Builders of robot welding cells need a complete twin-wire station that they can bolt down, connect and program. Long seams in thick steel take too long with one wire. Two wires melting into one pool are faster, but only if the arm, wire supply, current, cooling and torch care arrive as a matched set.

The product is a robotic twin welding system: a six-axis floor-mounted arm with one tandem torch, two wire drives, two power sources with cooling, and stations that clean the torch and change its front end. The robot's controller stands in its own cabinet and is supplied separately.

The cell runs unattended among spatter, dust and heat. The torch's front end must be changed without an operator. After a light knock the torch must give way and find its place again. Its wear parts must be replaceable with hand tools.

This is a premium product: lost production costs the user more than the purchase, though every part must still earn its price. The maker is a machine builder that machines castings and folds sheet, and buys its drives and electronics. Apart from one long-bed router its mills are small, and they hold a large bore only to about 0.12 mm.

| Item | Target or limit |
|---|---|
| Volume | 300 systems a year |
| Load at the tool flange, centre of mass up to 100 mm ahead of it | 20 kg |
| Reach, base axis to wrist centre | at least 1,600 mm |
| Swing about the base | at least ±150° |
| Repeatability | ±0.1 mm |
| Welding current, each wire | 500 A at 40% duty |
| Wire, each drive | 1.2 mm, at least 25 m/min |
| Mass of the set, drums nearly empty | at most 850 kg |
| Tool flange | ISO 9409-1-80-6-M8 |
| Wire drums | 520 mm diameter, 840 mm high |

## Design

**What two wires ask of an arm**

The hard case is full stretch with 20 kg, 100 mm ahead of the flange. Links of 210, 820 and √(785² + 155²) = 800 mm put the wrist centre 1,830 mm from the base axis. The load then hangs 1.88 m from the shoulder: 20 × 9.81 × 1.88 = 369 N m. Two thick bundles for current, gas and coolant must follow every move.

**Where wire, current and motors go**

| Choice | Taken | Rejected, and why |
|---|---|---|
| Wire drives | over the elbow | On the floor: wire is pushed through more than 4 m of moving hose. On the forearm: they roll with axis 4 and twist both bundles by ±150° |
| Bundles past axis 1 | slack loop on the floor | Through the base: two 54 mm bundles need 108 mm; the reducer's bore is 64 |
| Shoulder motor | frameless, in our own housing | A 215 mm servo would end 273 mm from the arm's middle plane; this drive ends at 145, inside the elbow motor's 204 |
| Turret | table and bracket cast apart | One casting is 474 mm tall and needs work from below and from the side: too big for the small mills |
| Neck coupling | balls under a sprung sleeve | A screwed nut needs a powered spanner in the rack; the sleeve needs only a 7 mm push |

**Six axes against their loads**

Own-weight figures are estimates, to be checked by weighing.

| Axis | Static need, N m | Motor torque × ratio | Rated / peak, N m |
|---|---|---|---|
| 1 | bundle drag, about 40 | 8 × 122.5 | 820 / 2,400 |
| 2 | 369 load + about 1,100 own | 13 × 171 | 1,900 / 4,500 |
| 3 | 209 load + about 270 own | 4.8 × 141 | 570 / 1,700 |
| 4 | 52 load + about 5 own | 1.27 × 112 | 95 / 250 |
| 5 | 52 load + about 5 own | 1.27 × 80 | 70 / 190 |
| 6 | 29, with all 20 kg 150 mm off axis | 1.27 × 80 | 68 / 190 |

Rated torque is after losses. At 150°/s the shoulder motor turns 25 × 171 = 4,275 r/min, where 4 kW leaves only 8.9 N m. Fast moves at full stretch therefore use its short-time rating.

Axes 1 to 3 have cycloidal reducers for shock and stiffness. Axes 4 to 6 have strain wave reducers, which are flat and nearly free of backlash. Axis 4's crossed roller bearing sees about 270 N m of tilt at rest and is rated for 580, so the controller must limit accelerations.

The lower arm is an aluminium box, 172 × 88 mm with 9 mm walls near the shoulder. Peak torque gives about 4,500 N m / 175 cm³ = 26 MPa. Eight M16 anchors hold the base. Their front and rear rows are 530 mm apart, so the same torque pulls each with 4,500 / 0.53 / 4 = 2.1 kN.

**A shoulder closer than the mill**

The frameless motor's shaft slides into the reducer, so both must share an axis. Their spigots sit in one 220 mm bore, each with 0.02 mm of play on the diameter, which keeps the axes within 0.02 mm. The mill alone cannot promise that: this seat is gauged to H6 and its spigots are matched. The elbow's 220 mm reducer seat is gauged and matched too.

**Two live poles in one nozzle**

Each pole is a copper conductor beside a coolant tube, brazed at a bridge and a cooling block. The conductor has 59 mm² of section. At 500 A its 276 mm give 500² × 0.0175 × 0.276 / 59 = 20 W, which the coolant carries off. The blocks stand 2 mm apart in a PTFE carrier. Coolant goes out along one pole, through the nozzle's jacket and back along the other. Ceramic tubes keep spatter off the tip holders, and the tips unscrew through the nozzle's mouth.

Each wire drive has two pairs of geared rolls. Its motor gives 450 × 22/38 = 260 r/min at the rolls, or 31 m/min. The push is 1.1 × 38/22 / 0.0189 = 100 N. Drives and motors are insulated from the arm and from each other.

**Giving way and changing necks**

Nine magnets hold the torch bracket. They should let go at about 32 N m, to be tested. Tapered pins guide it back, a two-channel switch stops the arm, and a wire rope catches the torch.

In the coupling a 6° cone wedges six 8 mm balls into the neck's groove and draws the neck onto its seat. The rack's pins push the sleeve back while a fork holds the neck by its flats.

**Cables through the swing**

The bundles wind round the turret at a radius of 272 mm. The longer swing, 179°, takes 179 × π/180 × 272 = 850 mm, and axis 2 takes about 200 more. The floor loop is 2,230 mm long on its middle line between ends 850 mm apart, so it can pay out about 1,380.

Motor cables run inside, up a 54 mm tube through axis 1. At the elbow they cross in a free loop of 800 mm between pairs of clips.

A dog and buffers end the swing at ±170°. Stall torque puts 2,400 / 0.234 = 10.3 kN on the dog, 82 mm below its 24 mm shank: about 620 MPa, which calls for quenched and tempered 42CrMo4. At 180°/s and full stretch, arm and load have about 250 kg m² by the weight estimates and bring ½ × 250 × 3.14² = 1,230 J; the motor at its peak adds 2,400 × 0.32 rad = 770 J while the dog bends. At its yield of 750 MPa the dog takes 1.7 kN m × 0.85 rad = 1,450 J until its tip clears the block.

**Pieces at 300 a year**

| Pieces | Material | Process and what it asks |
|---|---|---|
| Base, reducer pot | cast iron | sand cast; 3 mm stock on machined faces, draft |
| Turret table, shoulder bracket | ductile iron | sand cast, milled |
| Lower arm, elbow housing, fork, wrist body | aluminium A356 | sand cast round cores; windows let the cores out |
| Forearm tube, gear cover | aluminium 6061-T6 | turned; milled |
| Shafts, trunnion, tool flange | steel C45 | turned |
| Drive gears, feed rolls | 16MnCr5 | hobbed, case hardened, bore ground |
| Cabinets, cases, platform, pallet | steel S235 | laser cut and bent; inside radius equals thickness |
| Source and cooler fronts | PC-ABS V0 | injection moulded; 2.8 mm wall, draft |
| Neck shank, ball cage | 42CrMo4 | turned |
| Poles and contacts | copper | bent, turned or milled |
| Nozzle; neck shells | brass CC754S; aluminium A356 | investment cast |
| Insulators; tip carrier | phenolic laminate; PTFE | machined |

Motors, reducers, bearings, belts, seals, inverters, pump, unreelers, reamer and neck rack are bought.

**Order of work and service**

1. Pot, reducer and cable tube go into the base; the turret follows.
2. The shoulder drive is built as a unit, then the lower arm goes on.
3. The elbow, with axes 3 and 4, is built on the bench. Forearm and wrist follow.
4. Harness, feeder, bundles, collision mount and torch are fitted.
5. Floor units are set up and, but for the drums, anchored; the unreelers on them are strapped down to their posts, the loop is laid and railed off, and axis 1 is swung slowly to both ends. On the first system the rail comes last, once its line is marked out. The drums' straps, their anchored posts and the rail are not in the model yet.

Gear rooms have inlet and outlet plugs for grease. The feeder's hood comes off on thumb screws.

**Check against the brief**

| Target | Verdict |
|---|---|
| 300 a year | processes chosen for it; not costed |
| 20 kg, 100 mm ahead | met at rest on rated torque, subject to the weight estimates; fast moves to be tested |
| Reach 1,600 mm | met: 1,830 |
| Swing ±150° | met: ±170° |
| Repeatability ±0.1 mm | to be tested |
| 500 A at 40% | source rating met; torch heating to be tested |
| 25 m/min | met: unreelers 30, drives 31 |
| 850 kg | met by estimate: about 700 |
| ISO flange | met: six M8 and a dowel on 80 mm |
| Drums 520 × 840 | height met: 840 under the lid; diameter missed: the foot's rim is drawn 524 across and must come down to 520 |
| Unattended neck change, recovery after a knock | to be tested |
| Wear parts by hand tools | met: tips by box spanner, feed rolls by hexagon key; the cemented spatter guards are changed with the nozzle |
| Spatter, dust and heat | not shown: gaskets and shaft seals are drawn, but temperatures at full duty have to be worked out, and the sealing tested, before release |
| Premium price | not costed |
| Complete station to bolt down | missed: stops for axes 2 and 3, a dog and block that hold in a crash, the drums' straps and the rail are still to be designed |

Points still open, and one limit I accept, the wrist's:

- Axes 2 to 6 have only the controller's limits, no hard stops. If those fail, axes 2 and 3 can drive the arm into someone, so both need buffered stops, sized for stall torque and full speed; they may cost some travel.
- With a torch fitted, the wrist may bend only 55° upward, because the hose pack cannot fold back.
- The floor round the loop must stay clear. People can trip over the bundles, so an anchored rail must fence off their sweep. Its line has to be marked out on the first system, with axes 1 and 2 moved slowly from end to end. Near +170° the bend under the lower strap needs a look on the first arm.
- In a crash at speed the dog bends and is replaced, but at full stretch it can slip past the block. Both must grow, and a crash test at full stretch, speed and load must show that they stop the arm.
- The drums stand loose on the floor. The arm can pull a nearly empty one over by its wire conduit, so each needs a strap from its unreeler down to an anchored post, sized for that pull; the lid between them only snaps on. How much the conduit and its couplings pass on before they part has to be measured first.

To the buyer: the model that follows does not show these changes yet. Its release waits for the arm's stops, for the larger dog and block with their crash test, for the means of holding the drums, and for the checks of heat and sealing. The rail can follow, but must stand before anyone works in the cell.

design.py (build123d, millimetres) builds the pieces and their assembly, and ends with product, the parts list, where each made piece names the folder of its shop programs. Its other words: bodies: what moves as one, the first standing still; joins: how the copies of a body hold; joints: a tree, each at 0 in the pose drawn; stops: copies that meet at the end of a range; couples: gears, screws, belts and cables; springs: their two ends; cables: drawn only; order: each copy with the way it comes from, and how far; show: about six seconds of the product at work; stands: false if it is held, hung or bolted down; mounted: what a wall, door or bench holds; yearly: how many are made in a year; spec: the ratings, loads, sizes and flows of such a product; drives: what moves each axis; tools: tool points with their payload. Part 1 of 8:

FILE: design.py
"""Robotic twin welding system: a six-axis arm with dual wire feeder and tandem torch, among its floor units."""

import functools
import math
from contextlib import contextmanager
from typing import NamedTuple

from build123d import *


# ---------------------------------------------------------------- axes
# Each link has its own frame: X forward, Y to the robot's left, Z up when the arm stands at zero.
SHOULDER_X, SHOULDER_Z = 210, 490
ARM_LENGTH = 820
FOREARM_Z = 155  # axis 4 above axis 3
WRIST_X = 785
FLANGE_X = 165
SWING, LEAN, DROOP, ROLL, BEND = -9, 24.5, 12.5, 17, 23
TORCH_X, TORCH_Z, TORCH_TILT = 192, 150, 10  # where the torch's axis starts, from the wrist centre

BASE = Rot(0, 0, -90)
TURRET = BASE * Rot(0, 0, SWING)
ARM = TURRET * Pos(SHOULDER_X, 0, SHOULDER_Z) * Rot(0, -LEAN, 0)
ELBOW = ARM * Pos(0, 0, ARM_LENGTH) * Rot(0, LEAN + DROOP, 0)
FOREARM = ELBOW * Pos(0, 0, FOREARM_Z) * Rot(ROLL, 0, 0)
WRIST = FOREARM * Pos(WRIST_X, 0, 0) * Rot(0, BEND, 0)
TORCH = WRIST * Pos(TORCH_X, 0, TORCH_Z) * Rot(0, TORCH_TILT, 0)

STOCK = 3  # machining stock on castings
DRAFT = 1.5
SLIP, WIDE_SLIP = 0.04, 0.14  # off the diameter of a spigot, and of one over 200
CENTRING, SHIELD_PRESS = 0.02, 0.04  # off the diameter of a spigot that centres a motor on its reducer, in a seat that is gauged to H6; on that of the pressed shield
UNDERSIZE = 0.02  # off a reamed hole that takes a small bought part
TIGHT, BEARING_FIT = 0.06, 0.03  # on the diameter of a pressed gear or tube; on the bore of a bearing's housing, where the outer ring is bonded or floats
GLUE = 0.1  # on the bore of a bonded seat
LEAD_IN = 0.5
PITCH = {2.5: 0.45, 3: 0.5, 4: 0.7, 5: 0.8, 6: 1, 8: 1.25, 10: 1.5, 12: 1.75, 16: 2}
CLEAR = {3: 3.4, 4: 4.5, 5: 5.5, 6: 6.6, 8: 9, 10: 11, 12: 13.5, 16: 17.5}
X, Y, Z = Vector(1, 0, 0), Vector(0, 1, 0), Vector(0, 0, 1)
CUT = Mode.SUBTRACT


# ---------------------------------------------------------------- sketches and hole patterns
def sin(degrees):
    return math.sin(math.radians(degrees))


def cos(degrees):
    return math.cos(math.radians(degrees))


def tan(degrees):
    return math.tan(math.radians(degrees))


def polar(r, angle, centre=(0, 0)):
    return centre[0] + r * cos(angle), centre[1] + r * sin(angle)


def even(count, start=0):
    return [start + k * 360 / count for k in range(count)]


def corners(points):
    """Each corner of a polygon as the points where it is entered, passed and left. A third number rounds it (+) or chamfers it (-)."""
    out = []
    for before, here, after in zip([points[-1], *points], points, [*points[1:], points[0]]):
        p, size = Vector(*here[:2]), here[2] if len(here) > 2 else 0
        a, b = (Vector(*before[:2]) - p).normalized(), (Vector(*after[:2]) - p).normalized()
        half = math.acos(max(-1, min(1, a.dot(b)))) / 2
        if size > 0:
            run = size / math.tan(half)
            out.append((p + a * run, p + (a + b).normalized() * (size / math.sin(half) - size), p + b * run))
        else:
            out.append((p - a * size, None, p - b * size))
    return out


def outline(points, plane=Plane.XY):
    """The face inside a polygon with rounded or chamfered corners."""
    clockwise = sum(p[0] * q[1] - q[0] * p[1] for p, q in zip(points, [*points[1:], points[0]])) < 0
    turns, edges = corners(points[::-1] if clockwise else points), []
    for (enter, middle, leave), following in zip(turns, [*turns[1:], turns[0]]):
        if middle is not None:
            edges.append(Edge.make_three_point_arc(enter, middle, leave))
        elif (leave - enter).length > 1e-6:
            edges.append(Edge.make_line(enter, leave))
        if (following[0] - leave).length > 1e-6:
            edges.append(Edge.make_line(leave, following[0]))
    return plane * Face(Wire(edges))


def hull(circles, plane=Plane.XY):
    """The face inside a band round circles (x, y, r), listed anticlockwise."""
    normals = []
    for (x0, y0, r0), (x1, y1, r1) in zip(circles, [*circles[1:], circles[0]]):
        normals.append(math.degrees(math.atan2(y1 - y0, x1 - x0) - math.acos((r0 - r1) / math.hypot(x1 - x0, y1 - y0))))
    edges = []
    for k, (x, y, r) in enumerate(circles):
        enter, leave, (xn, yn, rn) = normals[k - 1], normals[k], circles[(k + 1) % len(circles)]
        edges.append(Edge.make_three_point_arc(*(polar(r, a, (x, y)) for a in (enter, enter + (leave - enter) % 360 / 2, leave))))
        edges.append(Edge.make_line(polar(r, leave, (x, y)), polar(rn, leave, (xn, yn))))
    return plane * Face(Wire(edges))


def oblong(x0, x1, y0, y1, r=0):
    return [(x0, y0, r), (x1, y0, r), (x1, y1, r), (x0, y1, r)]


def mirrored(half):
    """A whole outline from the half of it that lies at +y."""
    return [*half, *((p[0], -p[1], *p[2:]) for p in reversed(half) if p[1])]


def front(x):
    """The plane across X: sketch in (Y, Z), extrude toward +X."""
    return Plane.YZ.offset(x)


def side(y):
    """The plane across Y: sketch in (X, Z), extrude toward -Y."""
    return Plane.XZ.offset(-y)


def level(z):
    return Plane.XY.offset(z)


def along(point, way, x_dir=None):
    """The place at a point whose z runs that way."""
    way = Vector(way)
    return Location(Plane(point, x_dir or (Y if abs(way.X) > 0.9 else X - way * way.X), way))


def spun(profile, way=Z, centre=(0, 0, 0)):
    """The face and the axis that revolve a profile of (radius, distance along the axis)."""
    across = Y if way == X else X
    return outline(profile, Plane(centre, across, across.cross(way))), Axis(centre, way)


def ring(centre, way, pcd, angles):
    """Points on a bolt circle round an axis along X, Y or Z."""
    u, v = (Y, Z) if abs(way.X) else (X, Z) if abs(way.Y) else (X, Y)
    return [Vector(centre) + (u * cos(a) + v * sin(a)) * pcd / 2 for a in angles]


class Holes(NamedTuple):
    """Like holes: where they start, the way out of the metal, and their kind: drill, ream, tap, seat (a flat-bottomed bore with a lead-in), or the nut or stud that they take."""

    at: list
    out: Vector
    kind: str
    d: float
    depth: float
    through: bool = False
    spot: tuple = None  # diameter and height of a spot face or counterbore above the start
    pitch: float = None

    @property
    def places(self):
        return [along(p, self.out) for p in self.at]

    @property
    def reversed(self):
        """The same through holes, from their far end."""
        return self._replace(at=[Vector(p) - self.out * self.depth for p in self.at], out=-self.out, spot=None)

    @property
    def lead(self):
        return self.pitch or PITCH[self.d]

    @property
    def threads(self):
        return [{"male": False, "d": self.d, "pitch": self.lead, "from": tuple(Vector(p)), "to": tuple(Vector(p) - self.out * self.depth)} for p in self.at]

    @property
    def profile(self):
        r, top = self.d / 2, [(self.spot[0] / 2, 0), (self.spot[0] / 2, self.spot[1]), (0, self.spot[1])] if self.spot else [(0, 0)]
        foot = [(0, -self.depth), (r, -self.depth)]
        if self.kind in ("tap", "ream") and not self.through:
            pilot, deeper = ((self.d - self.lead) / 2, 2 * self.lead) if self.kind == "tap" else (r - 0.04, 1)
            foot = [(0, -self.depth - deeper), (pilot, -self.depth - deeper), (pilot, -self.depth), (r, -self.depth)]
        mouth = [(r, -LEAD_IN), (r + LEAD_IN, 0)] if self.kind == "seat" else [(r, 0)]
        return [*foot, *mouth, *top]


def bored(*patterns):
    """The solids that these holes take away."""
    return [place * tool for holes in patterns for tool in [Solid.revolve(outline(holes.profile, Plane.XZ), 360, Axis.Z)] for place in holes.places]


def tapped(at, out, d, depth, **more):
    return Holes(at, out, "tap", d, depth, **more)


def passing(at, out, d, depth, spot=None):
    """Clearance holes for screws of size d, from the face that their heads bear on."""
    return Holes(at, out, "drill", CLEAR[d], depth, True, spot)


def drilled(at, out, d, depth):
    return Holes(at, out, "drill", d, depth, True)


def seat(centre, out, d, depth, **more):
    return Holes([Vector(centre)], out, "seat", d, depth, **more)


def zero_mark(at, out):
    """A drilled dot. Each axis has two, which stand in line at its zero"""
    return Holes([Vector(at)], out, "drill", 3, 2)


def turned(profile, *holes):
    """A round piece about Z, with its holes."""
    with BuildPart() as piece:
        revolve(*spun(profile))
        if holes:
            add(bored(*holes), mode=CUT)
    return piece.part


def sleeve(bore, outside, z0, z1, edge=0):
    """The profile of a plain ring."""
    return [(bore / 2, z0, -edge if bore else 0), (outside / 2, z0, -edge), (outside / 2, z1, -edge), (bore / 2, z1, -edge if bore else 0)]


def block(x0, x1, y0, y1, z0, z1, r=0):
    return Solid.extrude(outline(oblong(x0, x1, y0, y1, r), level(z0)), (0, 0, z1 - z0))


def rod(at, way, d, length):
    return Solid.make_cylinder(d / 2, length, Plane(along(at, way)))


def hexagon(spanner, z):
    return outline([polar(spanner / 2 / cos(30), a) for a in even(6)], level(z))


# ---------------------------------------------------------------- sheet metal
class Panel(NamedTuple):
    """A flat of a sheet piece, drawn to its outside corners, with its holes, windows and flanges."""

    points: list
    holes: list = ()
    windows: list = ()
    flanges: list = ()


CLINCH = {4: (5.4, 7.9, 2), 5: (6.4, 8.7, 2), 6: (8.7, 11, 4)}  # self-clinching nuts: hole, body, its height
STUD_D, STUD_L = 5, 16


def clinched(at, d, out=Z):
    """Holes in a panel for self-clinching nuts, whose bodies stand on this side."""
    return Holes(at, out, f"Clinch nut M{d}", CLINCH[d][0], 0, True)


def studded(at):
    """Holes in a panel for self-clinching studs, which point along its z."""
    return Holes(at, Z, f"Stud M{STUD_D}x{STUD_L}", STUD_D, 0, True)


class Flange(NamedTuple):
    """A panel bent up (+) or down (-) at an edge. Its y runs on from that edge along the heading, and the bend spans these x."""

    at: tuple
    heading: float
    span: tuple
    angle: float
    panel: Panel

    @property
    def root(self):
        return Pos(*self.at) * Rot(0, 0, self.heading - 90)

    def setback(self, thickness):
        """What the bend takes of each leg; its inside radius is one thickness."""
        return 2 * thickness * tan(abs(self.angle) / 2)


def flats(panel, thickness, place=Location(), flange=None):
    """Each flat of a sheet piece: where it lies, the panel."""
    yield place, panel, flange
    for child in panel.flanges:
        back, centre = child.setback(thickness), thickness * (2 if child.angle > 0 else -1)
        yield from flats(child.panel, thickness, place * child.root * Pos(0, -back, centre) * Rot(child.angle, 0, 0) * Pos(0, -back, -centre), child)


def panels(panel, thickness):
    """The same, each with its face without holes."""
    for place, flat, flange in flats(panel, thickness):
        face = outline(flat.points)
        if flange:
            face -= outline(oblong(-2000, 2000, -1, flange.setback(thickness)))
        for child in flat.flanges:
            back = child.setback(thickness)
            face -= child.root * outline(oblong(child.span[0] - back - 1, child.span[1] + back + 1, -back, 1))
        for window in flat.windows:
            face -= outline(window)
        yield place, face.faces()[0], flat, flange


def folded(panel, thickness):
    with BuildPart() as piece:
        for place, face, flat, flange in panels(panel, thickness):
            for holes in flat.holes:
                face -= [Pos(*tuple(p)[:2]) * Face(Wire.make_circle(holes.d / 2)) for p in holes.at]
            extrude(place * face, thickness, dir=Plane(place).z_dir)
            if flange:
                back, centre = flange.setback(thickness), thickness * (2 if flange.angle > 0 else -1)
                add(place * Solid.revolve(outline(oblong(*flange.span, 0, thickness), side(back)), abs(flange.angle), Axis((0, back, centre), -X if flange.angle > 0 else X)))
    return piece.part


def lip(at, heading, half, length, angle=90, holes=(), windows=(), r=0, flanges=()):
    """A plain flange, even about the point on its edge."""
    return Flange(at, heading, (-half, half), angle, Panel([(-half, 0), (half, 0), (half, length, r), (-half, length, r)], holes, windows, flanges))


# ---------------------------------------------------------------- spur gears and keys
class Gear(NamedTuple):
    module: float
    teeth: int
    z0: float
    z1: float

    @property
    def tip(self):
        return self.module * (self.teeth + 2)

    @property
    def backlash(self):
        return 0.08 * self.module


def flank(module, teeth, backlash, count=5):
    """One flank of a 20 degree involute tooth from root to tip, as (radius, degrees from the tooth's middle)."""
    pitch = module * teeth / 2
    base, root, tip = pitch * cos(20), pitch - 1.25 * module, pitch + module
    involute = lambda r: math.degrees(math.sqrt((r / base) ** 2 - 1) - math.acos(base / r))
    half = 90 / teeth - math.degrees(backlash / 2 / pitch) + involute(pitch)
    low = max(base, root)
    radii = [low + (tip - low) * (k / (count - 1)) ** 1.4 for k in range(count)]
    return [(root, half)] * (root < base) + [(r, half - involute(r)) for r in radii]


def tooth_gaps(gear):
    """The faces that the hob takes away; a tooth's middle lies on +x."""
    points, step = flank(gear.module, gear.teeth, gear.backlash), 360 / gear.teeth
    left, right = [polar(r, a) for r, a in points], [polar(r, step - a) for r, a in points]
    beyond = [polar(gear.tip / 2 + 1, a) for a in (points[-1][1], step - points[-1][1])]
    radial = len(points) - 5
    edges = [Edge.make_spline([Vector(p) for p in line[radial:]]) for line in (left, right)]
    edges += Wire.make_polygon([left[-1], *beyond, right[-1]], close=False).edges()
    edges += Wire.make_polygon([*left[radial::-1], *right[: radial + 1]], close=False).edges()
    gap = level(gear.z0) * Face(Wire(edges))
    return [Rot(0, 0, a) * gap for a in even(gear.teeth)]


KEYS = {14: (5, 3, 2.3), 19: (6, 3.5, 2.8), 20: (6, 3.5, 2.8), 22: (6, 3.5, 2.8)}  # DIN 6885 by shaft: width, depth in the shaft, depth in the hub
KEY_LENGTH = {5: 12, 6: 14}


def hub_keyway(d, z):
    width, _, deep = KEYS[d]
    return outline(oblong(0, d / 2 + deep, -width / 2, width / 2), level(z))


def key_seat(d, z, less=0):
    """The floor of a keyway toward +x in a shaft along Z, with its middle at z."""
    width, deep, _ = KEYS[d]
    run = (KEY_LENGTH[width] - width) / 2
    return hull([(0, z - run, (width - less) / 2), (0, z + run, (width - less) / 2)], front(d / 2 - deep))


def key_place(d, z):
    return along((d / 2 - KEYS[d][1], 0, z), X, Z)


# ---------------------------------------------------------------- bought drives: sizes
class Servo(NamedTuple):
    """An AC servo motor with brake and absolute encoder. Its flange bears on z = 0, its shaft points to -z."""

    side: float
    length: float
    flange: float
    pilot: float
    pcd: float
    screw: float
    shaft: float
    reach: float
    angled: bool = False  # its sockets open toward +y, not +x

    @property
    def key_z(self):
        return 9 - self.reach

    @property
    def bolts(self):
        return passing(ring((0, 0, self.flange), Z, self.pcd, even(4, 45)), Z, self.screw, self.flange)


SERVO_130 = Servo(130, 215, 12, 110, 145, 8, 22, 40)
SERVO_110 = Servo(110, 165, 12, 95, 130, 8, 19, 40)
SERVO_60 = Servo(60, 128, 7, 50, 70, 5, 14, 32, True)
SERVO_SPIGOT = 3


class Cycloid(NamedTuple):
    """A cycloidal reducer. Its flange bears on z = 0, its output looks toward +z."""

    face: float  # output face above the seat
    body: float
    pcd: float  # of the output
    angles: list
    shaft: float  # the motor's
    socket: float  # how far the input gear's sleeve reaches back
    bore: float  # its depth; the motor's keyed shaft slides in
    dowels: tuple = ()  # where the output has them


CASE_D, CASE_PCD, CASE_FLANGE, CASE_PILOT, CASE_BACK, OUTPUT_PILOT = 300, 272, 18, 220, 16, 140
CASE_ANGLES = [a + k for a in even(8) for k in (-10, 0, 10)]
OUTPUT_DOWEL, OUTPUT_DOWEL_PCD = (12, 24), 200  # with the screws' friction they carry the stall torque of axis 2
WASHER = (10.5, 20, 2)  # ISO 7089 M10
WAVE_WASHER = (4.3, 9, 0.5)  # DIN 137 M4, pressed flat
SHOULDER_UNIT = Cycloid(68, 250, 212, [-22.5 * k for k in range(1, 8)] + [67.5, 90, 112.5], 20, 18, 30.2, (0, 180))
ELBOW_UNIT = Cycloid(88, 244, 176, [22.5 * k for k in range(-1, 10)] + [247.5, 270, 292.5], SERVO_110.shaft, 78, 25.2)

# ---------------------------------------------------------------- base
BASE_R, DECK_Z, BASE_WALL = 255, 136, 13
NECK_R, NECK_Z, NECK_BORE, NECK_FOOT = 168, 168, 308, 70
FOOT_ANGLES, FOOT_R, FOOT_W, FOOT_T = (42, 133, -133, -42), 400, 120, 20
RIB_T, RIB_TOE = 25, 338
ANCHOR_R, ANCHOR_Y, ANCHOR_D, LEVELLER_R, LEVELLER_LOCK_R = 372, 31, 18, 316, 282
GROOVES, GROOVE_R = 72, (182, 236)
POCKET_R, POCKET_W, POCKET_Z = 178, 96, 26
BOX_X, BOX_W, BOX_Z, BOX_RIM = -440, 270, 112, 16
BOX_CORNER = 30
DOG_R, DOG_ANGLE = 234, 7.5
STOP_PAD_Z, STOP_H, STOP_T, STOP_LUG, STOP_FOOT, STOP_SCREW = 142, 54, 20, 30, (42, 9), 31  # the stop block stands opposite the dog
PLUG_ANGLE, PLUG_Z = -1.5 * 360 / 56, 154
DRAIN_Z, DRAIN_R, DRAIN_D = 89, 90, 6  # the old grease of axis 1 leaves under its reducer, toward the pocket

POT_ANGLES, POT_PCD = even(56), 322
BASE_POT_SEAT = seat((0, 0, NECK_Z), Z, NECK_BORE, 18)
BASE_POT_THREADS = tapped(ring((0, 0, NECK_Z), Z, POT_PCD, POT_ANGLES), Z, 6, 12)
BASE_ANCHORS = drilled([Vector(ANCHOR_R, y, FOOT_T).rotate(Axis.Z, a) for a in FOOT_ANGLES for y in (-ANCHOR_Y, ANCHOR_Y)], Z, ANCHOR_D, FOOT_T)  # M16 floor anchors
BASE_LEVELLERS = tapped(ring((0, 0, FOOT_T), Z, 2 * LEVELLER_R, FOOT_ANGLES), Z, 16, FOOT_T, through=True)
BASE_EARTHS = tapped(ring((0, 0, FOOT_T), Z, 2 * LEVELLER_LOCK_R, FOOT_ANGLES), Z, 10, FOOT_T, through=True)
BASE_PLUG = tapped([Vector(*polar(NECK_R + 0.6, PLUG_ANGLE), PLUG_Z)], Vector(*polar(1, PLUG_ANGLE)), 10, 17, through=True, pitch=1)
BASE_DRAIN_WAY = drilled([Vector(POCKET_R + 3, 0, DRAIN_Z)], X, 14, POCKET_R + 4 - NECK_BORE / 2)  # for the key and the drain nipple
BASE_VENTS = drilled([Vector(*polar(r, a), DECK_Z + 3) for r, a in ((215, 110), (215, -162))] + [Vector(215, 0, POCKET_Z + 3)], Z, 6.6, 18)  # they vent and drain the harness room
BOX_LID_AT = [(x, y * s) for x, y in ((BOX_X + 9, 85), (-268, BOX_W / 2 - 8)) for s in (-1, 1)]
BOX_LID_THREADS = tapped([Vector(x, y, BOX_Z) for x, y in BOX_LID_AT], Z, 5, 10)
BOX_PLATE_AT = [(y, z) for y in (-80, 80) for z in (22, 92)]
BOX_PLATE_THREADS = tapped([Vector(BOX_X, y, z) for y, z in BOX_PLATE_AT], -X, 5, 10)
STOP_THREADS = tapped([Vector(-DOG_R, s * STOP_SCREW, STOP_PAD_Z).rotate(Axis.Z, DOG_ANGLE) for s in (-1, 1)], Z, 10, 13)


def stop_pad(z):
    return Rot(0, 0, DOG_ANGLE) * outline(oblong(-DOG_R - 12, -DOG_R + 12, -STOP_FOOT[0] - 2, STOP_FOOT[0] + 2, 4), level(z))


def box_outline(less, start=-195):
    x, y = BOX_X + less, BOX_W / 2 - less
    return mirrored([(start, y), (x, y, -(BOX_CORNER - 0.6 * less))])


@functools.cache
def base_blank():
    with BuildPart() as foot:
        extrude(outline(mirrored([(220, FOOT_W / 2), (FOOT_R, FOOT_W / 2, 16)]), level(-STOCK)), FOOT_T + STOCK, taper=DRAFT)
        fillet(foot.faces().sort_by(Axis.Z)[-1].edges(), 3)
    with BuildPart() as rib:
        extrude(outline(oblong(225, RIB_TOE + 10, -RIB_T / 2, RIB_T / 2), level(FOOT_T - 5)), DECK_Z, taper=1)
        extrude(outline([(215, 0), (RIB_TOE + 8, 0), (RIB_TOE, FOOT_T), (278, DECK_Z - 5, 28), (215, DECK_Z - 5)], side(30)), 60, mode=Mode.INTERSECT)
    with BuildPart() as blank:
        revolve(*spun([(0, -STOCK), (BASE_R, -STOCK), (BASE_R - 4, DECK_Z, 12), (NECK_R + 0.8, DECK_Z + 3, 4), (NECK_R, NECK_Z + STOCK), (0, NECK_Z + STOCK)]))
        for angle in FOOT_ANGLES:
            add([Rot(0, 0, angle) * part for part in (foot.part, *(Pos(0, s * (FOOT_W - RIB_T - 8) / 2) * rib.part for s in (-1, 1)))])
        extrude(outline(box_outline(-4), level(-STOCK)), BOX_Z + 2 * STOCK, taper=1)
        extrude(stop_pad(DECK_Z - 12), STOP_PAD_Z + STOCK - DECK_Z + 12, taper=DRAFT)
        groove = outline([(-4, DECK_Z + 4), (0, DECK_Z - 1.5), (4, DECK_Z + 4)], front(GROOVE_R[0]))
        grooves = Solid.extrude(groove, (GROOVE_R[1] - GROOVE_R[0], 0, -2)) & Solid.make_cone(GROOVE_R[1] - 4, GROOVE_R[1] - 1, 12, level(DECK_Z - 5)).cut(Solid.make_cone(GROOVE_R[0] + 4, GROOVE_R[0] + 1, 12, level(DECK_Z - 5)))
        add([Rot(0, 0, a) * grooves for a in even(GROOVES) if 17 < a < 170 or 203 < a < 343], mode=CUT)
        loft([outline(oblong(POCKET_R + less, BASE_R + 30, less - POCKET_W / 2, POCKET_W / 2 - less, 14), level(z)) for z, less in ((POCKET_Z, 20), (POCKET_Z + 22, 3), (DECK_Z + 8, 0))], ruled=True, mode=CUT)
    return blank.part


@functools.cache
def base_room():
    """The ribbed hollow under the deck, the bore for the pot and the connector box"""
    inner, roof, bore = BASE_R - BASE_WALL, DECK_Z - BASE_WALL, NECK_BORE / 2 - STOCK
    with BuildPart() as room:
        revolve(*spun([(0, -STOCK), (inner, -STOCK), (inner - 4, roof, 8), (NECK_R + 1, roof, 6), (NECK_R + 1, NECK_FOOT), (NECK_BORE / 2 + 1, NECK_FOOT), (NECK_BORE / 2 + 1, NECK_Z - 20), (bore, NECK_Z - 16), (bore, NECK_Z + STOCK), (0, NECK_Z + STOCK)]))
        for angle in (*FOOT_ANGLES, 88, -88):
            extrude(Rot(0, 0, angle) * outline([(NECK_R - 6, NECK_FOOT + 1), (inner + 2, 20), (inner + 2, DECK_Z), (NECK_R - 6, DECK_Z)], side(5)), 10, mode=CUT)
        extrude(outline(oblong(POCKET_R - 14, BASE_R, -POCKET_W / 2 - 11, POCKET_W / 2 + 11, 20), level(POCKET_Z - 12)), DECK_Z, mode=CUT)
        extrude(outline(box_outline(BOX_RIM, -BASE_R - 5), level(10)), BOX_Z + STOCK - 10)
        add(Solid.extrude(outline(box_outline(BOX_RIM), level(10)), (0, 0, BOX_Z - 10 - BASE_WALL)) - Solid.make_cylinder(BASE_R + 1, BOX_Z))  # cores out the wedges between box and round wall
        extrude(outline(oblong(-45, 45, 14, 64, 15), front(-265)), 35)  # the harness passes here
        extrude(outline(oblong(-56, 56, 18, 96, 10), front(BOX_X - 5)), 30)
    return room.part


BASE_MARK = zero_mark((-195, 0, DECK_Z + 2.5), Z)
BASE_HOLES = [BASE_MARK, BASE_POT_SEAT, BASE_POT_THREADS, BASE_ANCHORS, BASE_LEVELLERS, BASE_EARTHS, BASE_PLUG, BASE_DRAIN_WAY, BOX_LID_THREADS, BOX_PLATE_THREADS, STOP_THREADS, BASE_VENTS]


def make_base():
    with BuildPart() as base:
        add(base_blank())
        add(base_room(), mode=CUT)
        split(bisect_by=Plane.XY)
        split(bisect_by=front(BOX_X))
        extrude(outline(oblong(-NECK_R - 2, NECK_R + 2, -NECK_R - 2, NECK_R + 2), level(NECK_Z)), 2 * STOCK, mode=CUT)
        extrude(outline(box_outline(-5, -BASE_R - 1), level(BOX_Z)), 2 * STOCK, mode=CUT)
        extrude(stop_pad(STOP_PAD_Z), STOCK + 1, mode=CUT)
        add(bored(*BASE_HOLES), mode=CUT)
    return base.part


# The stop block lies flat here: x runs round axis 1, y upward
STOP_BLOCK = Panel([(s * x, y, r) for s in (1, -1) for x, y, r in ((STOP_FOOT[0], 0, 0), (*STOP_FOOT, 0), (STOP_LUG / 2, STOP_FOOT[1], 5), (STOP_LUG / 2, STOP_H, 3))[::s]])
STOP_BOLTS = passing([Vector(s * STOP_SCREW, STOP_FOOT[1], STOP_T / 2) for s in (-1, 1)], Y, 10, STOP_FOOT[1])
BUFFER_THREAD = tapped([Vector(STOP_LUG / 2, STOP_H - 16, STOP_T / 2)], X, 8, STOP_LUG, through=True)


def make_stop_block():
    with BuildPart() as stop:
        extrude(outline(STOP_BLOCK.points), STOP_T)
        add(bored(STOP_BOLTS, BUFFER_THREAD), mode=CUT)
    return stop.part


# Cover plates of the connector box. The rear one carries the sockets for the controller's cables
SHEET = 3
BOX_LID_HOLES = passing([(x, y, SHEET) for x, y in BOX_LID_AT], Z, 5, SHEET)
BOARD_PITCH = (70, 40)
BATTERY_POSTS = Holes([(-345 + x / 2, y / 2, SHEET) for x in (-BOARD_PITCH[0], BOARD_PITCH[0]) for y in (-BOARD_PITCH[1], BOARD_PITCH[1])], Z, "drill", CLEAR[3], SHEET, True)
CONNECTOR_T, CONNECTOR_Z, CONNECTOR_Y = 4, 57, {"Motor": 35, "Signal": -35}
CONNECTOR_FLANGE, CONNECTOR_CUT, CONNECTOR_PITCH = (43.4, 93, 4), (35, 60), (32, 83)  # heavy-duty bulkhead housing, size 10B, upright; its one lever opens outward
CONNECTOR_BOLTS = passing([(u * CONNECTOR_PITCH[0] / 2, v * CONNECTOR_PITCH[1] / 2, CONNECTOR_FLANGE[2]) for u in (-1, 1) for v in (-1, 1)], Z, 4, CONNECTOR_FLANGE[2])
BOX_PLATE_HOLES = passing([(y, z, CONNECTOR_T) for y, z in BOX_PLATE_AT], Z, 5, CONNECTOR_T)
BOX_CONNECTOR_THREADS = tapped([(y + u, CONNECTOR_Z + v, CONNECTOR_T) for y in CONNECTOR_Y.values() for u, v, _ in CONNECTOR_BOLTS.at], Z, 4, CONNECTOR_T, through=True)
BOX_CONNECTOR_WAYS = [oblong(y - CONNECTOR_CUT[0] / 2, y + CONNECTOR_CUT[0] / 2, CONNECTOR_Z - CONNECTOR_CUT[1] / 2, CONNECTOR_Z + CONNECTOR_CUT[1] / 2, 2) for y in CONNECTOR_Y.values()]
SOCKET_HOLE = 25.3
BOX_EARTH = studded([(0, CONNECTOR_Z, CONNECTOR_T)])
BOX_LID = Panel(box_outline(-2, -BASE_R - 2), [BOX_LID_HOLES, BATTERY_POSTS])
CONNECTOR_PLATE = Panel(oblong(-92, 92, 10, 104, 5), [BOX_PLATE_HOLES, BOX_CONNECTOR_THREADS, BOX_EARTH], BOX_CONNECTOR_WAYS)


def make_box_lid():
    return folded(BOX_LID, SHEET)


def make_connector_plate():
    return folded(CONNECTOR_PLATE, CONNECTOR_T)


# ---------------------------------------------------------------- axis 1
POT_RIM, POT_FLOOR, POT_FOOT, POT_BORE = 6, 104, 78, 292
CARRIER_PILOT, CARRIER_PCD, TUBE_D, TUBE_WALL = 200, 150, 60, 3
TUBE_FOOT, TUBE_SEAT_R = POT_FOOT + 2, (TUBE_D - TIGHT) / 2
POT = [(TUBE_SEAT_R, TUBE_FOOT), (TUBE_D / 2 - TUBE_WALL, TUBE_FOOT), (TUBE_D / 2 - TUBE_WALL, POT_FOOT), (NECK_BORE / 2 - 1, POT_FOOT, -2), (NECK_BORE / 2 - 1, NECK_Z - 17), ((NECK_BORE - WIDE_SLIP) / 2, NECK_Z - 15), ((NECK_BORE - WIDE_SLIP) / 2, NECK_Z), (NECK_R, NECK_Z), (NECK_R, NECK_Z + POT_RIM, -0.5), (POT_BORE / 2, NECK_Z + POT_RIM, -1), (POT_BORE / 2, POT_FLOOR), (CARRIER_PILOT / 2, POT_FLOOR, -0.5), (CARRIER_PILOT / 2, POT_FLOOR - 4), (TUBE_SEAT_R, POT_FLOOR - 4, -1)]
POT_RIM_HOLES = passing(ring((0, 0, NECK_Z + POT_RIM), Z, POT_PCD, POT_ANGLES), Z, 6, POT_RIM)
POT_FLOOR_HOLES = passing(ring((0, 0, POT_FOOT), Z, CARRIER_PCD, even(12)), -Z, 12, POT_FLOOR - 4 - POT_FOOT)
POT_PORT = drilled([Vector(*polar(NECK_BORE / 2, PLUG_ANGLE), PLUG_Z + 2.5)], BASE_PLUG.out, 4, 9)  # behind the neck's plug: it tells when the reducer's seal leaks
POT_DRAIN_PLUG = tapped([Vector(NECK_BORE / 2 - 1, 0, DRAIN_Z)], X, 10, 12, pitch=1)
POT_DRAIN_WAYS = [
    Holes(POT_DRAIN_PLUG.at, X, "drill", DRAIN_D, NECK_BORE / 2 - 1 - DRAIN_R + DRAIN_D / 2),
    Holes([Vector(DRAIN_R, 0, POT_FLOOR - 4)], Z, "drill", DRAIN_D - 1, POT_FLOOR - 4 - DRAIN_Z),
]
POT_HOLES = [POT_RIM_HOLES, POT_FLOOR_HOLES, POT_PORT, POT_DRAIN_PLUG, *POT_DRAIN_WAYS]


def make_reducer_pot():
    with BuildPart() as pot:
        revolve(*spun(POT))
        for pattern in POT_HOLES:
            add(bored(pattern), mode=CUT)
    return pot.part


TABLE_R, TABLE_FOOT, TABLE_SEAT, TABLE_Z, HUB_R, HUB_Z = 191, 196, 216, 232, 105, 262
SWING_CASE_D, SWING_CASE_PCD = 368, 344
TABLE_ANGLES = [37, 46, 55, 78, 125, 168, -168, -143, -134, -125, -100, -78, -55, -46, -37, -21]
CENTRE_GEAR, SWING_PINION = Gear(2, 77, 222, 242), Gear(2, 22, 0, 24)
SWING_MOTOR_ANGLE = 125
SWING_MOTOR_AT = polar(CENTRE_GEAR.module * (CENTRE_GEAR.teeth + SWING_PINION.teeth) / 2, SWING_MOTOR_ANGLE)
CENTRE_GEAR_BORE, CENTRE_GEAR_PCD = 76, 94
CENTRE_GEAR_WEB = CENTRE_GEAR.z1 - 7
CENTRE_GEAR_HOLES = passing(ring((0, 0, CENTRE_GEAR_WEB), Z, CENTRE_GEAR_PCD, even(6)), Z, 6, CENTRE_GEAR_WEB - CENTRE_GEAR.z0)
SWING_TUBE = sleeve(TUBE_D - 2 * TUBE_WALL, TUBE_D, TUBE_FOOT, HUB_Z + 1, 0.5)


def make_swing_tube():
    return turned(SWING_TUBE)


def spur_gear(gear, profile, *holes, keyed=None):
    with BuildPart() as wheel:
        revolve(*spun(profile))
        extrude(tooth_gaps(gear), gear.z1 - gear.z0, dir=Z, mode=CUT)
        if keyed:
            extrude(hub_keyway(keyed, gear.z0), gear.z1 - gear.z0, mode=CUT)
        if holes:
            add(bored(*holes), mode=CUT)
    return wheel.part


def gear_blank(gear, bore):
    return [(bore / 2, gear.z0, -0.5), (gear.tip / 2, gear.z0), (gear.tip / 2, gear.z1), (bore / 2, gear.z1, -0.5)]


CENTRE_GEAR_BLANK = [*gear_blank(CENTRE_GEAR, CENTRE_GEAR_BORE)[:3], (60, CENTRE_GEAR.z1, -0.5), (60, CENTRE_GEAR_WEB, 1), (CENTRE_GEAR_BORE / 2, CENTRE_GEAR_WEB, -0.5)]
SWING_PINION_BLANK = gear_blank(SWING_PINION, SERVO_130.shaft + SLIP)


def make_centre_gear():
    return spur_gear(CENTRE_GEAR, CENTRE_GEAR_BLANK, CENTRE_GEAR_HOLES)


def make_swing_pinion():
    return spur_gear(SWING_PINION, SWING_PINION_BLANK, keyed=SERVO_130.shaft)


# ---------------------------------------------------------------- turret: table and shoulder bracket are cast apart to fit the mill
CHEEK_Y, SEAM_Y, BRACKET_Y, FOOT_Y = -45, 10, 58, 92
DISC_R, RECESS_R = 180, 156
FOOT_X = (52, 186)
FOOT_BOLTS, FOOT_DOWELS = [(72, 70), (104, 30), (112, 68), (160, 28), (148, 66)], [(70, 30), (132, 42)]
TABLE_CASE_SEAT = seat((0, 0, TABLE_FOOT), -Z, SWING_CASE_D, TABLE_SEAT - TABLE_FOOT)
TABLE_BOLTS = passing(ring((0, 0, TABLE_Z - 2), Z, SWING_CASE_PCD, TABLE_ANGLES), Z, 10, TABLE_Z - 2 - TABLE_SEAT, (18, 4))
TABLE_FOOT_BOLTS = passing([Vector(x, y, TABLE_SEAT + 18) for x, y in FOOT_BOLTS], -Z, 16, HUB_Z - TABLE_SEAT - 18, (26, 18))
TABLE_DOWELS = Holes([Vector(x, y, HUB_Z) for x, y in FOOT_DOWELS], Z, "ream", 10, 9)
TABLE_MOTOR_SEAT = seat((*SWING_MOTOR_AT, HUB_Z), Z, SERVO_130.pilot, SERVO_SPIGOT + 1)
TABLE_PINION_WAY = seat((*SWING_MOTOR_AT, HUB_Z - SERVO_SPIGOT - 1), Z, 56, 12, through=True)
TABLE_MOTOR_THREADS = tapped(ring((*SWING_MOTOR_AT, HUB_Z), Z, SERVO_130.pcd, even(4, SWING_MOTOR_ANGLE + 45)), Z, 8, 10)
TABLE_SEAL_SEAT = seat((0, 0, HUB_Z), Z, 80, 8)  # shaft seal 60 x 80 x 8
TABLE_TUBE_WAY = seat((0, 0, HUB_Z - 8), Z, 64, 8, through=True)
TABLE_JACKS = tapped(ring((0, 0, TABLE_Z), Z, SWING_CASE_PCD, (90, 180, 247)), Z, 8, TABLE_Z - TABLE_SEAT, through=True)  # they lift it off the reducer
TABLE_PLUG = tapped([Vector(10, -66, HUB_Z - 4)], Z, 10, HUB_Z - CENTRE_GEAR.z1 - 8, through=True, spot=(18, 4), pitch=1)  # fills the gears' room
TABLE_MARK = zero_mark((-TABLE_R - 1, 0, TABLE_FOOT + 6), -X)
TABLE_HOLES = [TABLE_MARK, TABLE_JACKS, TABLE_PLUG, TABLE_CASE_SEAT, TABLE_BOLTS, TABLE_FOOT_BOLTS, TABLE_DOWELS, TABLE_MOTOR_SEAT, TABLE_PINION_WAY, TABLE_MOTOR_THREADS, TABLE_SEAL_SEAT, TABLE_TUBE_WAY]


@functools.cache
def table_blank():
    rise = HUB_Z + STOCK - TABLE_Z + 2
    with BuildPart() as blank:
        revolve(*spun([(0, TABLE_FOOT - STOCK), (TABLE_R + 1, TABLE_FOOT - STOCK), (TABLE_R, TABLE_Z, 3), (HUB_R + 1, TABLE_Z, 4), (HUB_R, HUB_Z + STOCK), (0, HUB_Z + STOCK)]))
        extrude(Pos(*SWING_MOTOR_AT) * Rot(0, 0, SWING_MOTOR_ANGLE) * outline(oblong(-64, 62, -64, 64, 14), level(TABLE_Z - 2)), rise, taper=DRAFT)
        extrude(outline([(40, CHEEK_Y), (FOOT_X[1] - 4, CHEEK_Y, 12), (FOOT_X[1] + 2, 30, 60), (160, FOOT_Y - 4, 10), (40, FOOT_Y)], level(TABLE_Z - 2)), rise, taper=DRAFT)
    return blank.part


@functools.cache
def table_room():
    with BuildPart() as room:
        revolve(*spun(sleeve(0, SWING_CASE_D - 2 * STOCK, TABLE_FOOT - STOCK, TABLE_SEAT - STOCK)))
        extrude(hull([(0, 0, CENTRE_GEAR.tip / 2 + 4), (*SWING_MOTOR_AT, SWING_PINION.tip / 2 + 6)], level(TABLE_SEAT - STOCK - 1)), CENTRE_GEAR.z1 + 4 - TABLE_SEAT + STOCK + 1)
    return room.part


def make_turret_table():
    with BuildPart() as table:
        add(table_blank())
        add(table_room(), mode=CUT)
        split(bisect_by=level(TABLE_FOOT))
        split(bisect_by=level(HUB_Z), keep=Keep.BOTTOM)
        for pattern in TABLE_HOLES:
            add(bored(pattern), mode=CUT)
    return table.part


SHOULDER = (SHOULDER_X, 0, SHOULDER_Z)
NOSE = (228, HUB_Z + 62, 62)  # the rounding of the disc's chin
DRIVE_PCD, CHEEK_PCD, CHEEK_ANGLES = 248, 336, even(3, 90)
BRACKET_BORE = seat((SHOULDER_X, BRACKET_Y, SHOULDER_Z), Y, CASE_PILOT, BRACKET_Y - SEAM_Y, through=True)
BRACKET_CASE_THREADS = tapped(ring((SHOULDER_X, SEAM_Y, SHOULDER_Z), Y, CASE_PCD, CASE_ANGLES), -Y, 8, 16)
BRACKET_DRIVE_THREADS = tapped(ring((SHOULDER_X, BRACKET_Y, SHOULDER_Z), Y, DRIVE_PCD, even(8, 22.5)), Y, 8, 14)
BRACKET_CHEEK_HOLES = passing(ring((SHOULDER_X, SEAM_Y + 25, SHOULDER_Z), Y, CHEEK_PCD, CHEEK_ANGLES), Y, 8, 25, (14, BRACKET_Y + STOCK - SEAM_Y - 25))
BRACKET_FOOT_THREADS = tapped([Vector(x, y, HUB_Z) for x, y in FOOT_BOLTS], -Z, 16, 26)
BRACKET_DOWELS = Holes([Vector(x, y, HUB_Z) for x, y in FOOT_DOWELS], -Z, "ream", 10, 13)
DOG_AT, DOG_SHANK, DOG_GROOVE_R, DOG_GROOVE_Z = Vector(*polar(DOG_R, DOG_ANGLE), HUB_Z), (24, 34), 10, 22
BRACKET_DOG_SEAT = seat(DOG_AT, -Z, DOG_SHANK[0], DOG_SHANK[1] + 1)
BRACKET_DOG_THREAD = tapped([Vector(DOG_AT.X, BRACKET_Y - 1, HUB_Z + DOG_GROOVE_Z)], Y, 8, BRACKET_Y - DOG_AT.Y - DOG_SHANK[0] / 2 + 0.5, through=True)
GREASE_Y, GREASE_PORTS = SEAM_Y + CASE_BACK + 2, ((112.5, DISC_R), (202.5, DISC_R + 9))  # inlet and outlet of the reducer's grease room: angle, radius
BRACKET_PLUGS = [tapped(ring((SHOULDER_X, GREASE_Y, SHOULDER_Z), Y, 2 * r, [a]), Vector(cos(a), 0, sin(a)), 10, 12, pitch=1) for a, r in GREASE_PORTS]
BRACKET_GREASE_WAYS = [drilled([plug.at[0] - plug.out * 13], plug.out, 8, r - 13 - CASE_PILOT / 2 + 1) for plug, (_, r) in zip(BRACKET_PLUGS, GREASE_PORTS)]
BRACKET_HOLES = [BRACKET_BORE, BRACKET_CASE_THREADS, BRACKET_DRIVE_THREADS, BRACKET_CHEEK_HOLES, BRACKET_FOOT_THREADS, BRACKET_DOWELS, BRACKET_DOG_SEAT, BRACKET_DOG_THREAD, *BRACKET_PLUGS, *BRACKET_GREASE_WAYS]
BRACKET_PAD_R, BRACKET_FOOT_Z, BRACKET_WEB = 138, HUB_Z + 42, SEAM_Y + 5  # the casting has a web across its bore


def disc_outline(heel, y, less=0, drop=0):
    """The shoulder disc, run down to its chin and its heel."""
    return hull([(x, z - drop * (z < SHOULDER_Z), r - less) for x, z, r in (NOSE, (SHOULDER_X, SHOULDER_Z, DISC_R), *heel)], side(y))


BRACKET_HEEL = [(FOOT_X[0] + 8, HUB_Z + 8, 8)]
CHEEK_HEEL = [(-62, 340, 30), (-78, HUB_Z + 14, 14)]

@functools.cache
def bracket_blank():
    parting, top = SEAM_Y - STOCK, BRACKET_Y - 1
    with BuildPart() as blank:
        loft([disc_outline(BRACKET_HEEL, y, less, STOCK + 1) for y, less in ((parting, 0), (top - 2, 1.2), (top, 3.2))], ruled=True)
        revolve(*spun([(0, top - 1), (BRACKET_PAD_R + 1, top - 1), (BRACKET_PAD_R, BRACKET_Y + STOCK), (0, BRACKET_Y + STOCK)], Y, SHOULDER))
        loft([outline(oblong(FOOT_X[0] + 3 + less, 168 - less, HUB_Z - 2.7 + less, high, 4), side(y)) for y, less, high in ((top - 4, 0, BRACKET_FOOT_Z + 34), (FOOT_Y - 4, 0.8, BRACKET_FOOT_Z))], ruled=True)
        revolve(*spun([(0, BRACKET_WEB), (CASE_PILOT / 2 - STOCK - 1.5, BRACKET_WEB, 3), (CASE_PILOT / 2 - STOCK, BRACKET_Y + STOCK), (0, BRACKET_Y + STOCK)], Y, SHOULDER), mode=CUT)
    return blank.part


def make_shoulder_bracket():
    with BuildPart() as bracket:
        add(bracket_blank())
        split(bisect_by=side(SEAM_Y), keep=Keep.BOTTOM)
        split(bisect_by=level(HUB_Z))
        revolve(*spun(sleeve(0, 2 * BRACKET_PAD_R + 4, BRACKET_Y, BRACKET_Y + STOCK + 0.1), Y, SHOULDER), mode=CUT)
        for pattern in BRACKET_HOLES:
            add(bored(pattern), mode=CUT)
    return bracket.part


CHEEK_WALL, CHEEK_WING_Y, CHEEK_WING_X = 6, -16, 26
CHEEK_THREADS = tapped(ring((SHOULDER_X, SEAM_Y, SHOULDER_Z), Y, CHEEK_PCD, CHEEK_ANGLES), Y, 8, 18)
CHEEK_MARK = zero_mark((SHOULDER_X - RECESS_R - 6, CHEEK_Y, SHOULDER_Z), -Y)


@functools.cache
def cheek_blank():
    with BuildPart() as blank:
        loft([disc_outline(CHEEK_HEEL, y, less, -1) for y, less in ((SEAM_Y, 2), (SEAM_Y - 2, 0), (CHEEK_Y + 2, 1.2), (CHEEK_Y, 3.2))], ruled=True)
        revolve(*spun([(0, SEAM_Y), (RECESS_R - 2, SEAM_Y), (RECESS_R, CHEEK_Y), (0, CHEEK_Y)], Y, SHOULDER), mode=CUT)
    return blank.part


@functools.cache
def cheek_room():
    """Hollow behind its face, and cut back where the harness and the motor of axis 1 stand"""
    with BuildPart() as room:
        extrude(disc_outline(CHEEK_HEEL, SEAM_Y, CHEEK_WALL + 1, -1), SEAM_Y - CHEEK_Y - CHEEK_WALL)
        revolve(*spun(sleeve(0, 2 * DISC_R - 4, CHEEK_Y, SEAM_Y), Y, SHOULDER), mode=CUT)
        extrude(outline(oblong(-100, CHEEK_WING_X, HUB_Z - 5, 600), side(SEAM_Y)), SEAM_Y - CHEEK_WING_Y)
    return room.part


def make_shoulder_cheek():
    with BuildPart() as cheek:
        add(cheek_blank())
        add(cheek_room(), mode=CUT)
        add(bored(CHEEK_THREADS, CHEEK_MARK), mode=CUT)
    return cheek.part


# The dog stands the drive's stall torque; in a crash at speed it bends, and is changed
DOG_D, DOG_TIP_D, DOG_LENGTH = 28, 18, 100
DOG = [
    (0, -DOG_LENGTH), (DOG_TIP_D / 2, -DOG_LENGTH, -1), (DOG_TIP_D / 2, -58), (DOG_D / 2, -44), (DOG_D / 2, 0, -0.5), ((DOG_SHANK[0] - SLIP) / 2, 0), ((DOG_SHANK[0] - SLIP) / 2, DOG_GROOVE_Z - 4.5),
    (DOG_GROOVE_R, DOG_GROOVE_Z - 4.5), (DOG_GROOVE_R, DOG_GROOVE_Z + 4.5), ((DOG_SHANK[0] - SLIP) / 2, DOG_GROOVE_Z + 4.5), ((DOG_SHANK[0] - SLIP) / 2, DOG_SHANK[1], -1), (0, DOG_SHANK[1]),
]


def make_stop_dog():
    return turned(DOG)


# ---------------------------------------------------------------- drive of axis 2: short, to stay behind the disc
# About Z, which runs along +Y of the turret; z = 0 is the bracket's far face.
STATOR_D, STATOR_BORE, ROTOR_BORE, STACK, WINDING = 200, 156, 130, (-13, 15), 7
DRIVE_NOSE, DRIVE_WALL, DRIVE_BACK, DRIVE_FLANGE = -28, 26, 35, 10  # the end windings stand 4 off the shield and the wall
STATOR_STOP = STATOR_D - 2  # and 3 off the bore behind the stator's shoulder
BRAKE_D, BRAKE_PCD, BRAKE_BACK, ENCODER_BACK, CAP_PCD = 110, 96, 67, 82, 142
DRIVE_BEARING, NOSE_BEARING, NOSE_SEAL = (25, 37, 7), (20, 42, 12), (20, 35, 7)  # 6805, 6004, shaft seal
SHIELD_D, SHIELD_BACK, SHIELD_PCD, SHIELD_BOSS_R, NOSE_BEARING_Z = 216, -23, 208, 26, -19
SHIELD_END = NOSE_BEARING_Z + NOSE_BEARING[2]
DRIVE_HOUSING = [
    (STATOR_D / 2 + 0.025, SHIELD_BACK, -0.5), (SHIELD_D / 2, SHIELD_BACK), (SHIELD_D / 2, DRIVE_NOSE, -0.3), ((CASE_PILOT - CENTRING) / 2, DRIVE_NOSE, -1), ((CASE_PILOT - CENTRING) / 2, 0), (BRACKET_PAD_R - 4, 0), (BRACKET_PAD_R - 4, DRIVE_FLANGE, -1), (108, DRIVE_FLANGE), (108, DRIVE_BACK, -3),
    ((DRIVE_BEARING[1] + BEARING_FIT) / 2, DRIVE_BACK, -0.5), ((DRIVE_BEARING[1] + BEARING_FIT) / 2, DRIVE_BACK - DRIVE_BEARING[2]), (16.5, DRIVE_BACK - DRIVE_BEARING[2]), (16.5, DRIVE_WALL), (STATOR_STOP / 2, DRIVE_WALL), (STATOR_STOP / 2, STACK[1]), (STATOR_D / 2 + 0.025, STACK[1]),
]
DRIVE_BOLTS = passing(ring((0, 0, DRIVE_FLANGE), Z, DRIVE_PCD, even(8, 22.5)), Z, 8, DRIVE_FLANGE)
DRIVE_BRAKE_THREADS = tapped(ring((0, 0, DRIVE_BACK), Z, BRAKE_PCD, even(3, 90)), Z, 5, DRIVE_BACK - DRIVE_WALL, through=True)
DRIVE_CAP_THREADS = tapped(ring((0, 0, DRIVE_BACK), Z, CAP_PCD, even(4, 45)), Z, 4, DRIVE_BACK - DRIVE_WALL, through=True)
DRIVE_LEAD_WAY = drilled([Vector(-89, 0, DRIVE_BACK)], Z, 14, DRIVE_BACK - DRIVE_WALL)
DRIVE_SHIELD_THREADS = tapped(ring((0, 0, SHIELD_BACK), Z, SHIELD_PCD, even(8)), -Z, 4, 9)
DRIVE_HOLES = [DRIVE_BOLTS, DRIVE_BRAKE_THREADS, DRIVE_CAP_THREADS, DRIVE_LEAD_WAY, DRIVE_SHIELD_THREADS]
# The shield shuts the motor off from the reducer's grease, and carries the rotor's front bearing behind its seal.
# It is pressed into the housing, and housing and reducer share one bore of the bracket
DRIVE_SHIELD = [
    (NOSE_SEAL[1] / 2, DRIVE_NOSE, -0.5), ((SHIELD_D + SHIELD_PRESS) / 2, DRIVE_NOSE), ((SHIELD_D + SHIELD_PRESS) / 2, SHIELD_BACK, -0.5), (SHIELD_BOSS_R, SHIELD_BACK, 2), (SHIELD_BOSS_R, SHIELD_END, -0.5),
    ((NOSE_BEARING[1] + BEARING_FIT) / 2, SHIELD_END, -0.5), ((NOSE_BEARING[1] + BEARING_FIT) / 2, NOSE_BEARING_Z), (NOSE_SEAL[1] / 2, NOSE_BEARING_Z),
]
SHIELD_HOLES = passing(ring((0, 0, DRIVE_NOSE), Z, SHIELD_PCD, even(8)), -Z, 4, SHIELD_BACK - DRIVE_NOSE)
ROTOR_HUB_Z, BRAKE_HUB = (SHIELD_END + 1, STACK[1] + 2), (DRIVE_BACK + 4, DRIVE_BACK + 20)
ROTOR_SHAFT = [
    (0, -60), (9.99, -60, -1), (9.99, NOSE_BEARING_Z - 1), (10.005, NOSE_BEARING_Z), (10.005, SHIELD_END), (11 - SLIP / 2, SHIELD_END, -0.3), (11 - SLIP / 2, ROTOR_HUB_Z[1]), (14, ROTOR_HUB_Z[1]), (14, DRIVE_BACK - DRIVE_BEARING[2]), (12.505, DRIVE_BACK - DRIVE_BEARING[2]), (12.505, DRIVE_BACK + 1, -0.5),
    (10, DRIVE_BACK + 1), (10, BRAKE_HUB[1] + 3, -0.5), (5, BRAKE_HUB[1] + 3), (5, ENCODER_BACK - 3, -0.5), (0, ENCODER_BACK - 3),
]
ROTOR_KEYS = [(20, -50), (22, 7), (20, sum(BRAKE_HUB) / 2)]  # shaft and place: reducer, rotor hub, brake
ROTOR_HUB = [(11, ROTOR_HUB_Z[0], -0.5), (ROTOR_BORE / 2 - 0.015, ROTOR_HUB_Z[0], -0.5), (ROTOR_BORE / 2 - 0.015, STACK[1]), (ROTOR_BORE / 2 + 3, STACK[1]), (ROTOR_BORE / 2 + 3, ROTOR_HUB_Z[1]), (11, ROTOR_HUB_Z[1], -0.5)]
ROTOR_HUB_HOLES = drilled(ring((0, 0, ROTOR_HUB_Z[1]), Z, 80, even(6, 30)), Z, 25, ROTOR_HUB_Z[1] - ROTOR_HUB_Z[0])
CAP_WALL = 2.5
CAP = [(BRAKE_D / 2 + 3, DRIVE_BACK), (CAP_PCD / 2 + 7, DRIVE_BACK), (CAP_PCD / 2 + 7, DRIVE_BACK + 4), (BRAKE_D / 2 + 3 + CAP_WALL, DRIVE_BACK + 4), (BRAKE_D / 2 + 3 + CAP_WALL, BRAKE_BACK + 9, 5), (36, BRAKE_BACK + 10), (30, ENCODER_BACK + 5, 3), (0, ENCODER_BACK + 5), (0, ENCODER_BACK + 2), (28, ENCODER_BACK + 2), (34, BRAKE_BACK + 7), (BRAKE_D / 2 + 3, BRAKE_BACK + 6, 2)]
CAP_HOLES = passing(ring((0, 0, DRIVE_BACK + 4), Z, CAP_PCD, even(4, 45)), Z, 4, 4)
CAP_LEAD_WAY = drilled([Vector(-BRAKE_D / 2 - 3 - CAP_WALL, 0, BRAKE_BACK - 4)], -X, 14, 5)


def make_drive_housing():
    return turned(DRIVE_HOUSING, *DRIVE_HOLES)


def make_drive_shield():
    return turned(DRIVE_SHIELD, SHIELD_HOLES)


def keyed_shaft(profile, keys):
    with BuildPart() as shaft:
        revolve(*spun(profile))
        for d, z in keys:
            extrude(key_seat(d, z), KEYS[d][1] + 1, dir=X, mode=CUT)
    return shaft.part


def make_rotor_shaft():
    return keyed_shaft(ROTOR_SHAFT, ROTOR_KEYS)


def make_rotor_hub():
    with BuildPart() as hub:
        revolve(*spun(ROTOR_HUB))
        extrude(hub_keyway(22, ROTOR_HUB_Z[0]), ROTOR_HUB_Z[1] - ROTOR_HUB_Z[0], mode=CUT)
        add(bored(ROTOR_HUB_HOLES), mode=CUT)
    return hub.part


def make_drive_cap():
    return turned(CAP, CAP_HOLES, CAP_LEAD_WAY)


# ---------------------------------------------------------------- rubber-lined P-clip, 20 x 15, M6: the harness runs along Y
CLIP_D, CLIP_W, CLIP_T, CLIP_LEGS, CLIP_BEND, CLIP_HOLE = 20, 15, 1, 2.2, 2, 6.4
CLIP_SCREW_X, CLIP_END = 20, 27.5  # from the middle of the harness: the tab is long enough for the screw's head to pass the loop
CLIP_LINER, CLIP_LINER_W, CLIP_LIP, CLIP_LINER_RUN, CLIP_LINER_ARC = 1.8, 17.4, 0.8, 8, 295
CLIP_Z = CLIP_D / 2 + CLIP_LINER + CLIP_T  # of the harness over the face
